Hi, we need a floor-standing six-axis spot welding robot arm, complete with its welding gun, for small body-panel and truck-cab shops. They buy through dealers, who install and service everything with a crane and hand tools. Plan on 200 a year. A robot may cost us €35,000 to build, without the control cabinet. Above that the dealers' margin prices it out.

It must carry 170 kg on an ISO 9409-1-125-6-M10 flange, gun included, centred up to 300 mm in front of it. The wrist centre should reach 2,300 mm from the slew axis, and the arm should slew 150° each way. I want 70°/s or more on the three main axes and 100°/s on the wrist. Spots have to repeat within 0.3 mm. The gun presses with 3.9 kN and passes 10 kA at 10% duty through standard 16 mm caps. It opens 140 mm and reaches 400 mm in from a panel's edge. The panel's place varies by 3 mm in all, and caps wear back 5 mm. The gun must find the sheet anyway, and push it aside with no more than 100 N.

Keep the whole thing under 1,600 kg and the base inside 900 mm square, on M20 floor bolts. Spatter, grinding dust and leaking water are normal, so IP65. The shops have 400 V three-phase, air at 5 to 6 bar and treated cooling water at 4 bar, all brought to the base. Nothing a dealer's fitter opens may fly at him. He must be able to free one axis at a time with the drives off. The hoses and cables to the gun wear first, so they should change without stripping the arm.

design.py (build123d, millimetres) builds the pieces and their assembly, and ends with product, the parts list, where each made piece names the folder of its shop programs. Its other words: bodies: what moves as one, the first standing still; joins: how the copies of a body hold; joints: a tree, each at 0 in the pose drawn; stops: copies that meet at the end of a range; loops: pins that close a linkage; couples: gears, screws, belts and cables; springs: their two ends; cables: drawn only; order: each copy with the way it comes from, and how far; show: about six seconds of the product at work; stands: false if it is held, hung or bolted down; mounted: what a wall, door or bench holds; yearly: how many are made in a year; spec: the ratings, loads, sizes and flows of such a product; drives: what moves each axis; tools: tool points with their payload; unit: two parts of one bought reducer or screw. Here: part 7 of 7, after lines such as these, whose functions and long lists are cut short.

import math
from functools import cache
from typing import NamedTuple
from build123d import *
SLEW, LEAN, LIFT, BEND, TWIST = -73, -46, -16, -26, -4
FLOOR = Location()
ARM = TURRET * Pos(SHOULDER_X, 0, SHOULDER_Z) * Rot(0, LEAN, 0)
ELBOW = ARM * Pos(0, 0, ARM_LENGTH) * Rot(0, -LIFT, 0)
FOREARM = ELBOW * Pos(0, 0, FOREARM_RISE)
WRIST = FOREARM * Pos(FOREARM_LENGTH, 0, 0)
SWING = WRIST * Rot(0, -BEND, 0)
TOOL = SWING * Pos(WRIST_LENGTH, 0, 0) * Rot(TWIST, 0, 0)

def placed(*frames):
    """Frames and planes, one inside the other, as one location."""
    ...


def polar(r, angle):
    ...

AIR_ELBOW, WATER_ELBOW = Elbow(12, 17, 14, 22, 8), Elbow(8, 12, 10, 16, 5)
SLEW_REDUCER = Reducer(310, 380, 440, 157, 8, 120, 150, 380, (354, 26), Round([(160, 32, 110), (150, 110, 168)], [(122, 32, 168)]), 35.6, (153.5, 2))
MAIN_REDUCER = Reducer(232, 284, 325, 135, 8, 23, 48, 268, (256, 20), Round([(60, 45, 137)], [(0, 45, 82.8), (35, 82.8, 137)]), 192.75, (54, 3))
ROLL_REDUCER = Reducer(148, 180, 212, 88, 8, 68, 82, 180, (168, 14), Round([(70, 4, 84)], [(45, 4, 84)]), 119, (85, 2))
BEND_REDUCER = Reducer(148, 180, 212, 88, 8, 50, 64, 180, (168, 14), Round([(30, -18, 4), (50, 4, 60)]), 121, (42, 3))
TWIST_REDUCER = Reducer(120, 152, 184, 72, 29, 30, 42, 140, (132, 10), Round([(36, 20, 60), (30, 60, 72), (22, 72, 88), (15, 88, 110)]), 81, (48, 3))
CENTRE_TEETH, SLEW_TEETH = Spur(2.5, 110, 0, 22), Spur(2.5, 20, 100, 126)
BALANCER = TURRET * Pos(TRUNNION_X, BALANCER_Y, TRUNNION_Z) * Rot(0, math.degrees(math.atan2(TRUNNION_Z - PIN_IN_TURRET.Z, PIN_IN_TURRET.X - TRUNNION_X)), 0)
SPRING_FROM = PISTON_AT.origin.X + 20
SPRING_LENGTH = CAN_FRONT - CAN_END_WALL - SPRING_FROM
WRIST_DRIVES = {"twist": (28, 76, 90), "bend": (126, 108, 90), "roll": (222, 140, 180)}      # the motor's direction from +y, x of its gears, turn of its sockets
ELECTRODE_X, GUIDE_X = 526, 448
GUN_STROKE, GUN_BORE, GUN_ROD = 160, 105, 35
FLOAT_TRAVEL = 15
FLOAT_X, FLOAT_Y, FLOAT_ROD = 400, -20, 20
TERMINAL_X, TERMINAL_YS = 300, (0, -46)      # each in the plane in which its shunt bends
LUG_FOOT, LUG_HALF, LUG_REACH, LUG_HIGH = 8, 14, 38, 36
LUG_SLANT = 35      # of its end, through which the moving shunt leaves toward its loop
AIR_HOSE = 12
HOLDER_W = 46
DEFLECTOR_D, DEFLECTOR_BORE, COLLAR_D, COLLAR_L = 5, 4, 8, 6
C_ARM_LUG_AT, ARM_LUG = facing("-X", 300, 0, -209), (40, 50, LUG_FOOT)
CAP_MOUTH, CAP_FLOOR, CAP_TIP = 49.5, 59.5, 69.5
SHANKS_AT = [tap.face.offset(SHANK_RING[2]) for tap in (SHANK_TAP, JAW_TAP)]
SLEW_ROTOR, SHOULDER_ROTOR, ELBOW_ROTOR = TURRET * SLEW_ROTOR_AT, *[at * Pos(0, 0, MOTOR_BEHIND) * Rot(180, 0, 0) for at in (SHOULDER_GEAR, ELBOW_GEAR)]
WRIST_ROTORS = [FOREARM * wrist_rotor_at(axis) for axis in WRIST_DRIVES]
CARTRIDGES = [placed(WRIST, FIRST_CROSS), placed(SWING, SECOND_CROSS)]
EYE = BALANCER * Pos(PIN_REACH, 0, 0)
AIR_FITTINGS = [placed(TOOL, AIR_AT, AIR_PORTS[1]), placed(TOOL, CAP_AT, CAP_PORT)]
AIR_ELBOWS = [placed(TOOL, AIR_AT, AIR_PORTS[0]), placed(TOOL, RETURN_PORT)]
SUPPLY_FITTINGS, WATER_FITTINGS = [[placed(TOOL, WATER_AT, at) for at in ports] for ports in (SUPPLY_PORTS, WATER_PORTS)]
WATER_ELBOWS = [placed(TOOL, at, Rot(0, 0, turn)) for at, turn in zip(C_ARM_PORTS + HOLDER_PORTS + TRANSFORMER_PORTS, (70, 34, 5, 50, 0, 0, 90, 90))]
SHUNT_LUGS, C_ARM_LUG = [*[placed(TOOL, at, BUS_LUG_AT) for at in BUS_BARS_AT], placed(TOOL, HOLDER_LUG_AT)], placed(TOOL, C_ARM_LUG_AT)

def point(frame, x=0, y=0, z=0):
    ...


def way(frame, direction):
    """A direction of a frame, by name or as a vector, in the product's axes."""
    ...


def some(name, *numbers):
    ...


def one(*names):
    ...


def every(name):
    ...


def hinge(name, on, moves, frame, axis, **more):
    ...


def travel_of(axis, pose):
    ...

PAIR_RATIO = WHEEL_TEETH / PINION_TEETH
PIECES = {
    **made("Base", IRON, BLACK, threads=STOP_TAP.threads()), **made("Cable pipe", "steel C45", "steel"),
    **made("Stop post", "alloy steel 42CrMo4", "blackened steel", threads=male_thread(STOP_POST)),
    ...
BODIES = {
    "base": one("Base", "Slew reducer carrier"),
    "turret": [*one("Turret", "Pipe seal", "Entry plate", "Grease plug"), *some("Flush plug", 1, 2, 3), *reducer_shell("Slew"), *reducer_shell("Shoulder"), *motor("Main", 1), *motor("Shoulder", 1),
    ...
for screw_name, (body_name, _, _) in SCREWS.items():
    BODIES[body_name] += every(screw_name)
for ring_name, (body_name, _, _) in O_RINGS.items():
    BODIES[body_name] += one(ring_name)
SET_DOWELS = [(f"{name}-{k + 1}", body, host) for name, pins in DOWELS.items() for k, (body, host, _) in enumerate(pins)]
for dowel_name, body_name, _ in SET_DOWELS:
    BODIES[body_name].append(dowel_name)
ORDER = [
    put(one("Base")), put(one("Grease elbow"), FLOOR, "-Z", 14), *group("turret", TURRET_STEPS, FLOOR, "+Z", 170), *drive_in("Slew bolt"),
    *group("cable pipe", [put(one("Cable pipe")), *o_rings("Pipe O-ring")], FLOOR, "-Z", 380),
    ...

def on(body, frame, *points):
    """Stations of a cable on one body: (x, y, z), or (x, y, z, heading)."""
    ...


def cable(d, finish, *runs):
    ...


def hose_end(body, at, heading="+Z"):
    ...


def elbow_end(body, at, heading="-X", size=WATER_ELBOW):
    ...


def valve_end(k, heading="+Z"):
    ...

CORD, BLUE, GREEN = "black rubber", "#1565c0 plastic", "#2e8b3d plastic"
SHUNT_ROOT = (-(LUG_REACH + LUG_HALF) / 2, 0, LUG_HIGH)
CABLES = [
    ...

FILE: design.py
    cable(8, CORD, elbow_end("tool", WATER_ELBOWS[7]), on("tool", TOOL, (212, -88, -130), (194, -70, -208), (186, -36, -228)), hose_end("tool", WATER_FITTINGS[2], "-Z")),
    cable(AIR_HOSE, BLUE, valve_end(1), on("gun head", TOOL, (490, 104, 30), (552, 94, 112), (586, 70, 190), (606, 24, 228)), hose_end("gun head", AIR_FITTINGS[0], "-Z")),
    cable(AIR_HOSE, BLUE, elbow_end("gun head", AIR_ELBOWS[0], size=AIR_ELBOW), on("gun head", TOOL, (612, -66, 10), (622, -60, 80), (606, -52, 160), (584, -26, 245), (548, -8, 282), (526, 0, 250)),
          hose_end("gun head", AIR_FITTINGS[1], "-Z")),
    cable(AIR_HOSE, BLUE, valve_end(2), on("tool", TOOL, (270, 100, 22), (226, 96, 84), (238, 94, 160), (322, 88, 212), (400, 44, 218)),
          on("gun head", TOOL, (440, -30, 196), (452, -66, 110), (464, -82, 10), (468, -86, -52)), elbow_end("gun head", AIR_ELBOWS[1], "+X", AIR_ELBOW)),
    # The shunts are stacks of foil, 25 wide along y, so each bends across its foils, in the plane of the stroke; they are drawn round
    # The moving one wears a sleeve of glass braid and silicone from lug to lug, and passes 5 clear of the guard on the C-arm
    cable(16, "copper", on("tool", SHUNT_LUGS[0], (*SHUNT_ROOT, "+Z")), on("tool", TOOL, (252, 0, -205), (246, 0, -238), (268, 0, -260)), on("gun head", C_ARM_LUG, (0, ARM_LUG[1] / 2, LUG_FOOT + 1, "-Y"))),
    cable(18, "#8a4a24 rubber", on("tool", SHUNT_LUGS[1], (*SHUNT_ROOT, "+Z")), on("tool", TOOL, *[(x, TERMINAL_YS[1], z) for x, z in ((265, -235), (274, -298), (308, -329), (354, -331), (407, -295))]),
          on("gun rod", SHUNT_LUGS[2], (-LUG_REACH, 0, -TERMINAL_YS[1] - HOLDER_W / 2, (*polar(1, LUG_SLANT), 0)))),
]

product = {
    "name": "Spot welding robot",
    "yearly": 200,
    "pieces": PIECES,
    "bodies": BODIES,
    "joins": [
        ["Label plate-1", "Lower arm-1", "glue"], ["Balancer rod-1", "Balancer piston-1", "weld"],
        *[[f"{name}-{k}", "Connector panel-1", "press"] for name in ("Spacer", "Release button") for k in range(1, 7)], ["Light pipe-1", "Connector panel-1", "press"],
        ["Steady bush-1", "Bend tube-1", "press"], ["Moving deflector-1", "Moving holder-1", "press"], ["Fixed deflector-1", "C-arm-1", "press"],
        ["Pipe seal-1", "Turret-1", "press"], ["Tube seal-1", "Forearm-1", "press"], ["Rod wiper-1", "Balancer housing-1", "press"], ["Pipe mouth-1", "Cable pipe-1", "press"],
        ["Stop sleeve-1", "Stop post-1", "press"], ["Roll seal-1", "Roll collar-1", "press"], ["Head cap-1", "Wrist body-1", "press"],
        ["Guide ring-1", "Balancer housing-1", "press"], ["Piston bush-1", "Balancer piston-1", "press"], *[[f"Trunnion bearing outer ring-{k}", "Balancer housing-1", "press"] for k in (1, 2)],
        *[[f"Small needle bearing-{k}", "Bend tube-1", "press"] for k in (1, 2)], ["Large needle bearing-1", "Roll tube-1", "press"],
        ["Small shaft seal-1", "Bend tube-1", "press"], ["Large shaft seal-1", "Roll tube-1", "press"],
        ["Roll bearing inner ring-1", "Roll tube-1", "press"], ["Bend bearing inner ring-1", "Bend tube-1", "press"],
        ["Bend bearing outer ring-1", "Wrist body-1", "glue"],      # with retaining compound
        ["Fork bearing inner ring-1", "Cartridge-1", "press"], ["Fork bearing outer ring-1", "Swing housing-1", "press"],
        *[[f"Cross bearing outer ring-{k}", f"Cartridge-{(k + 1) // 2}", "press"] for k in (1, 2, 3, 4)],
        ["Large mitre-1", "Bend tube-1", "glue"], ["Large mitre-2", "Bend reducer input-1", "glue"],      # keyed, and set with retaining compound
        *[[hub, "Twist shaft-1", "press"] for hub in one("Twist wheel", "Small mitre")], ["Small mitre-4", "Twist reducer input-1", "press"],
        *[[hub, f"Cross shaft-{k}", "press"] for k in (1, 2) for hub in (f"Cross gear-{k}", f"Small mitre-{k + 1}")],
        *[[dowel, host, "press"] for dowel, _, host in SET_DOWELS], ["Piston cushion-1", "Cylinder cap-1", "glue"],
        *[[copy, "Water manifold-1", "press"] for copy in some("Compression sleeve", 1, 2, 3, 4)],
        *[[copy, "Gun cylinder-1", "press"] for copy in (*one("Rod bush", "Rod seal", "Guide bush"), *some("Equaliser bush", 1, 2, 3, 4))],
        *[[f"Equaliser buffer-{k}", f"Equaliser rod-{2 - k % 2}", "press"] for k in (1, 2, 3, 4)],
        *[[f"{name}-{k}", host, "press"] for name, host in (("Insulating bush", "Gun cylinder-1"), ("Dowel sleeve", "C-arm-1")) for k in (1, 2, 3, 4)],
        ["Moving holder-1", "Gun rod-1", "clamp"], ["C-arm-1", "Fixed holder-1", "clamp"], *[[f"Electrode cap-{k}", f"Shank-{k}", "press"] for k in (1, 2)],
    ],
    "joints": [
        hinge("slew", "base", "turret", FLOOR, "+Z", range=travel_of("slew", SLEW)),
        hinge("shoulder", "turret", "arm", ARM, "+Y", range=travel_of("shoulder", LEAN)),
        hinge("elbow", "arm", "elbow", ELBOW, "-Y", range=travel_of("elbow", LIFT)),
        hinge("roll", "elbow", "wrist", WRIST, "+X", range=travel_of("roll", 0)),
        hinge("bend", "wrist", "swing", SWING, "-Y", range=travel_of("bend", BEND)),
        hinge("twist", "swing", "tool", TOOL, "+X", range=travel_of("twist", TWIST)),
        {"name": "equaliser", "type": "slide", "on": "tool", "moves": "gun head", "at": point(TOOL, FLOAT_X, FLOAT_Y), "axis": way(TOOL, "+Z"), "range": [0, FLOAT_TRAVEL]},
        {"name": "gun", "type": "slide", "on": "gun head", "moves": "gun rod", "at": point(TOOL, ELECTRODE_X), "axis": way(TOOL, "-Z"), "range": [0, GUN_STROKE]},
        hinge("balancer", "turret", "balancer", BALANCER, "+Y"),
        {"name": "balancer rod", "type": "slide", "on": "balancer", "moves": "balancer rod", "at": point(EYE), "axis": way(BALANCER, "+X")},
        hinge("centre gear", "turret", "centre gear", FLOOR, "+Z"), hinge("slew rotor", "turret", "slew rotor", SLEW_ROTOR, "-Z"),
        hinge("shoulder rotor", "turret", "shoulder rotor", ARM, "+Y"), hinge("elbow rotor", "elbow", "elbow rotor", ELBOW, "-Y"),
        hinge("roll tube", "wrist", "roll tube", FOREARM, "+X"), hinge("bend tube", "wrist", "bend tube", WRIST, "+X"), hinge("twist shaft", "wrist", "twist shaft", WRIST, "+X"),
        *[hinge(f"{axis} rotor", "elbow", f"{axis} rotor", at, "+Z") for axis, at in zip(WRIST_DRIVES, WRIST_ROTORS)],
        hinge("bend input", "swing", "bend input", WRIST, "-Y"), hinge("first cross", "wrist", "first cross", WRIST, "-Y"),
        hinge("second cross", "swing", "second cross", CARTRIDGES[1], "+Z"), hinge("twist input", "swing", "twist input", SWING, "+X"),
    ],
    "loops": [{"between": ["balancer rod", "arm"], "at": point(EYE), "axis": way(ARM, "+Y")}],
    "springs": [{"copy": copy, "from": ["balancer rod", point(BALANCER, SPRING_FROM)], "to": ["balancer", point(BALANCER, SPRING_FROM + SPRING_LENGTH)]} for copy in one("Outer spring", "Inner spring")],
    "stops": [
        {"joint": "gun", "at": 0, "between": ["Gun piston-1", "Piston cushion-1"]}, {"joint": "gun", "at": GUN_STROKE, "between": ["Electrode cap-1", "Electrode cap-2"]},
        {"joint": "equaliser", "at": FLOAT_TRAVEL, "between": ["Gun cylinder-1", "Equaliser buffer-1"]}, {"joint": "equaliser", "at": 0, "between": ["Gun cylinder-1", "Equaliser buffer-3"]},
    ],

    # The inputs of the roll and bend reducers are counted from the cases, which turn once more with the joint.
    # The bend's gears also turn with the roll, and the twist's with roll and bend; the controller adds these turns, but each couple follows one joint only
    "couples": [
        {"follows": "centre gear", "drive": "slew", "ratio": SLEW_REDUCER.ratio, "between": ["Slew reducer input-1", "Slew reducer carrier-1"], "unit": True},
        {"follows": "slew rotor", "drive": "centre gear", "ratio": -CENTRE_TEETH.teeth / SLEW_TEETH.teeth, "between": ["Slew pinion-1", "Centre gear-1"]},
        {"follows": "shoulder rotor", "drive": "shoulder", "ratio": MAIN_REDUCER.ratio, "between": ["Shoulder reducer input-1", "Shoulder reducer carrier-1"], "unit": True},
        {"follows": "elbow rotor", "drive": "elbow", "ratio": -MAIN_REDUCER.ratio, "between": ["Elbow reducer input-1", "Elbow reducer carrier-1"], "unit": True},
        {"follows": "roll tube", "drive": "roll", "ratio": ROLL_REDUCER.ratio - 1, "between": ["Roll reducer input-1", "Roll reducer carrier-1"], "unit": True},
        {"follows": "roll rotor", "drive": "roll tube", "ratio": -PAIR_RATIO * ROLL_REDUCER.ratio / (ROLL_REDUCER.ratio - 1), "between": ["Roll pinion-1", "Roll wheel-1"]},
        {"follows": "bend input", "drive": "bend", "ratio": BEND_REDUCER.ratio - 1, "between": ["Bend reducer input-1", "Bend reducer carrier-1"], "unit": True},
        {"follows": "bend tube", "drive": "bend input", "ratio": -BEND_REDUCER.ratio / (BEND_REDUCER.ratio - 1), "between": ["Large mitre-1", "Large mitre-2"]},
        {"follows": "bend rotor", "drive": "bend tube", "ratio": -PAIR_RATIO, "between": ["Bend pinion-1", "Bend wheel-1"]},
        {"follows": "twist input", "drive": "twist", "ratio": TWIST_REDUCER.ratio, "between": ["Twist reducer input-1", "Twist reducer carrier-1"], "unit": True},
        {"follows": "second cross", "drive": "twist input", "ratio": -1, "between": ["Small mitre-3", "Small mitre-4"]},
        {"follows": "first cross", "drive": "second cross", "ratio": -1, "between": ["Cross gear-1", "Cross gear-2"]},
        {"follows": "twist shaft", "drive": "first cross", "ratio": 1, "between": ["Small mitre-1", "Small mitre-2"]},
        {"follows": "twist rotor", "drive": "twist shaft", "ratio": -PAIR_RATIO, "between": ["Twist pinion-1", "Twist wheel-1"]},
    ],
    # Each rating is the lesser of the reducer's and of the motor's through the gearing at 80%. The 170 kg of payload include the gun.
    # With that load 300 mm off the flange the shoulder bears 4,760 N m at most beside its balancer, and the elbow 4,500 N m; the rest, up to the peak, speeds them up.
    "drives": [
        {"joint": "slew", "by": ["Main motor-1", "Main rotor-1"], "rated": 3100, "peak": 7800, "speed": 85, "brake": True},
        {"joint": "shoulder", "by": ["Shoulder motor-1", "Shoulder rotor-1"], "rated": 4900, "peak": 12250, "speed": 80, "brake": True},
        {"joint": "elbow", "by": ["Elbow motor-1", "Elbow rotor-1"], "rated": 4900, "peak": 12250, "speed": 89, "brake": True},
        {"joint": "roll", "by": ["Wrist motor-3", "Wrist rotor-3"], "rated": 980, "peak": 2450, "speed": 114, "brake": True},
        {"joint": "bend", "by": ["Wrist motor-2", "Wrist rotor-2"], "rated": 1000, "peak": 2500, "speed": 110, "brake": True, "with": "roll"},
        {"joint": "twist", "by": ["Wrist motor-1", "Wrist rotor-1"], "rated": 600, "peak": 1500, "speed": 153, "brake": True, "with": "bend"},      # and with the roll
        {"joint": "gun", "by": ["Gun cylinder-1", "Gun piston-1"], "rated": 4300, "peak": 4700, "speed": 300},      # at 5 bar, and at the 5.4 of the air line's regulator
        {"joint": "equaliser", "by": ["Equaliser cylinder-1", "Equaliser piston-1"], "rated": 570, "peak": 620, "speed": 100},      # likewise, on the rod's side
    ],
    "tools": [{"on": "Tool flange-1", "at": point(TOOL), "payload_kg": 170}],
    "cables": CABLES,
    "order": ORDER,
    "show": [
        {"move": {"slew": 50, "shoulder": 60, "elbow": 20, "twist": 34}, "seconds": 1.3},
        {"move": {"gun": GUN_STROKE, "equaliser": 9}, "seconds": 0.55}, {"move": {"gun": 0, "equaliser": 0}, "seconds": 0.55},
        {"move": {"slew": 80, "shoulder": 75, "elbow": 30, "roll": 36, "bend": 47}, "seconds": 0.9},
        {"move": {"gun": GUN_STROKE, "equaliser": 9}, "seconds": 0.55}, {"move": {"gun": 0, "equaliser": 0}, "seconds": 0.55},
        {"move": {"slew": 50, "shoulder": 50, "elbow": 20, "roll": 0, "bend": 0}, "seconds": 0.9},
        {"move": {"slew": 0, "shoulder": 0, "elbow": 0, "twist": 0}, "seconds": 1.2},
    ],
    "stands": False,
    "mounted": ["Base-1", *every("Floor bolt")],
    "spec": {"grams": 1360000, "ip": 65, "mates": [["Tool flange-1", "PCD 125"]],
             "loads": [{"on": "Electrode cap-2", "newtons": 3900, "way": way(TOOL, "-Z"), "at": point(placed(TOOL, SHANKS_AT[1]), z=CAP_TIP)}, {"in": "Gun cylinder-1", "bar": 6}],
             "flows": [{"of": "air", "bar": 6, "in": point(AIR_FITTINGS[0], z=-4), "out": point(AIR_ELBOWS[0], z=-4), "bore": 6},
                       *[{"of": "water", "bar": 4, "in": point(WATER_ELBOWS[k], z=-4), "out": point(WATER_ELBOWS[k + 1], z=-4), "bore": DEFLECTOR_BORE} for k in (2, 4)]]},
}
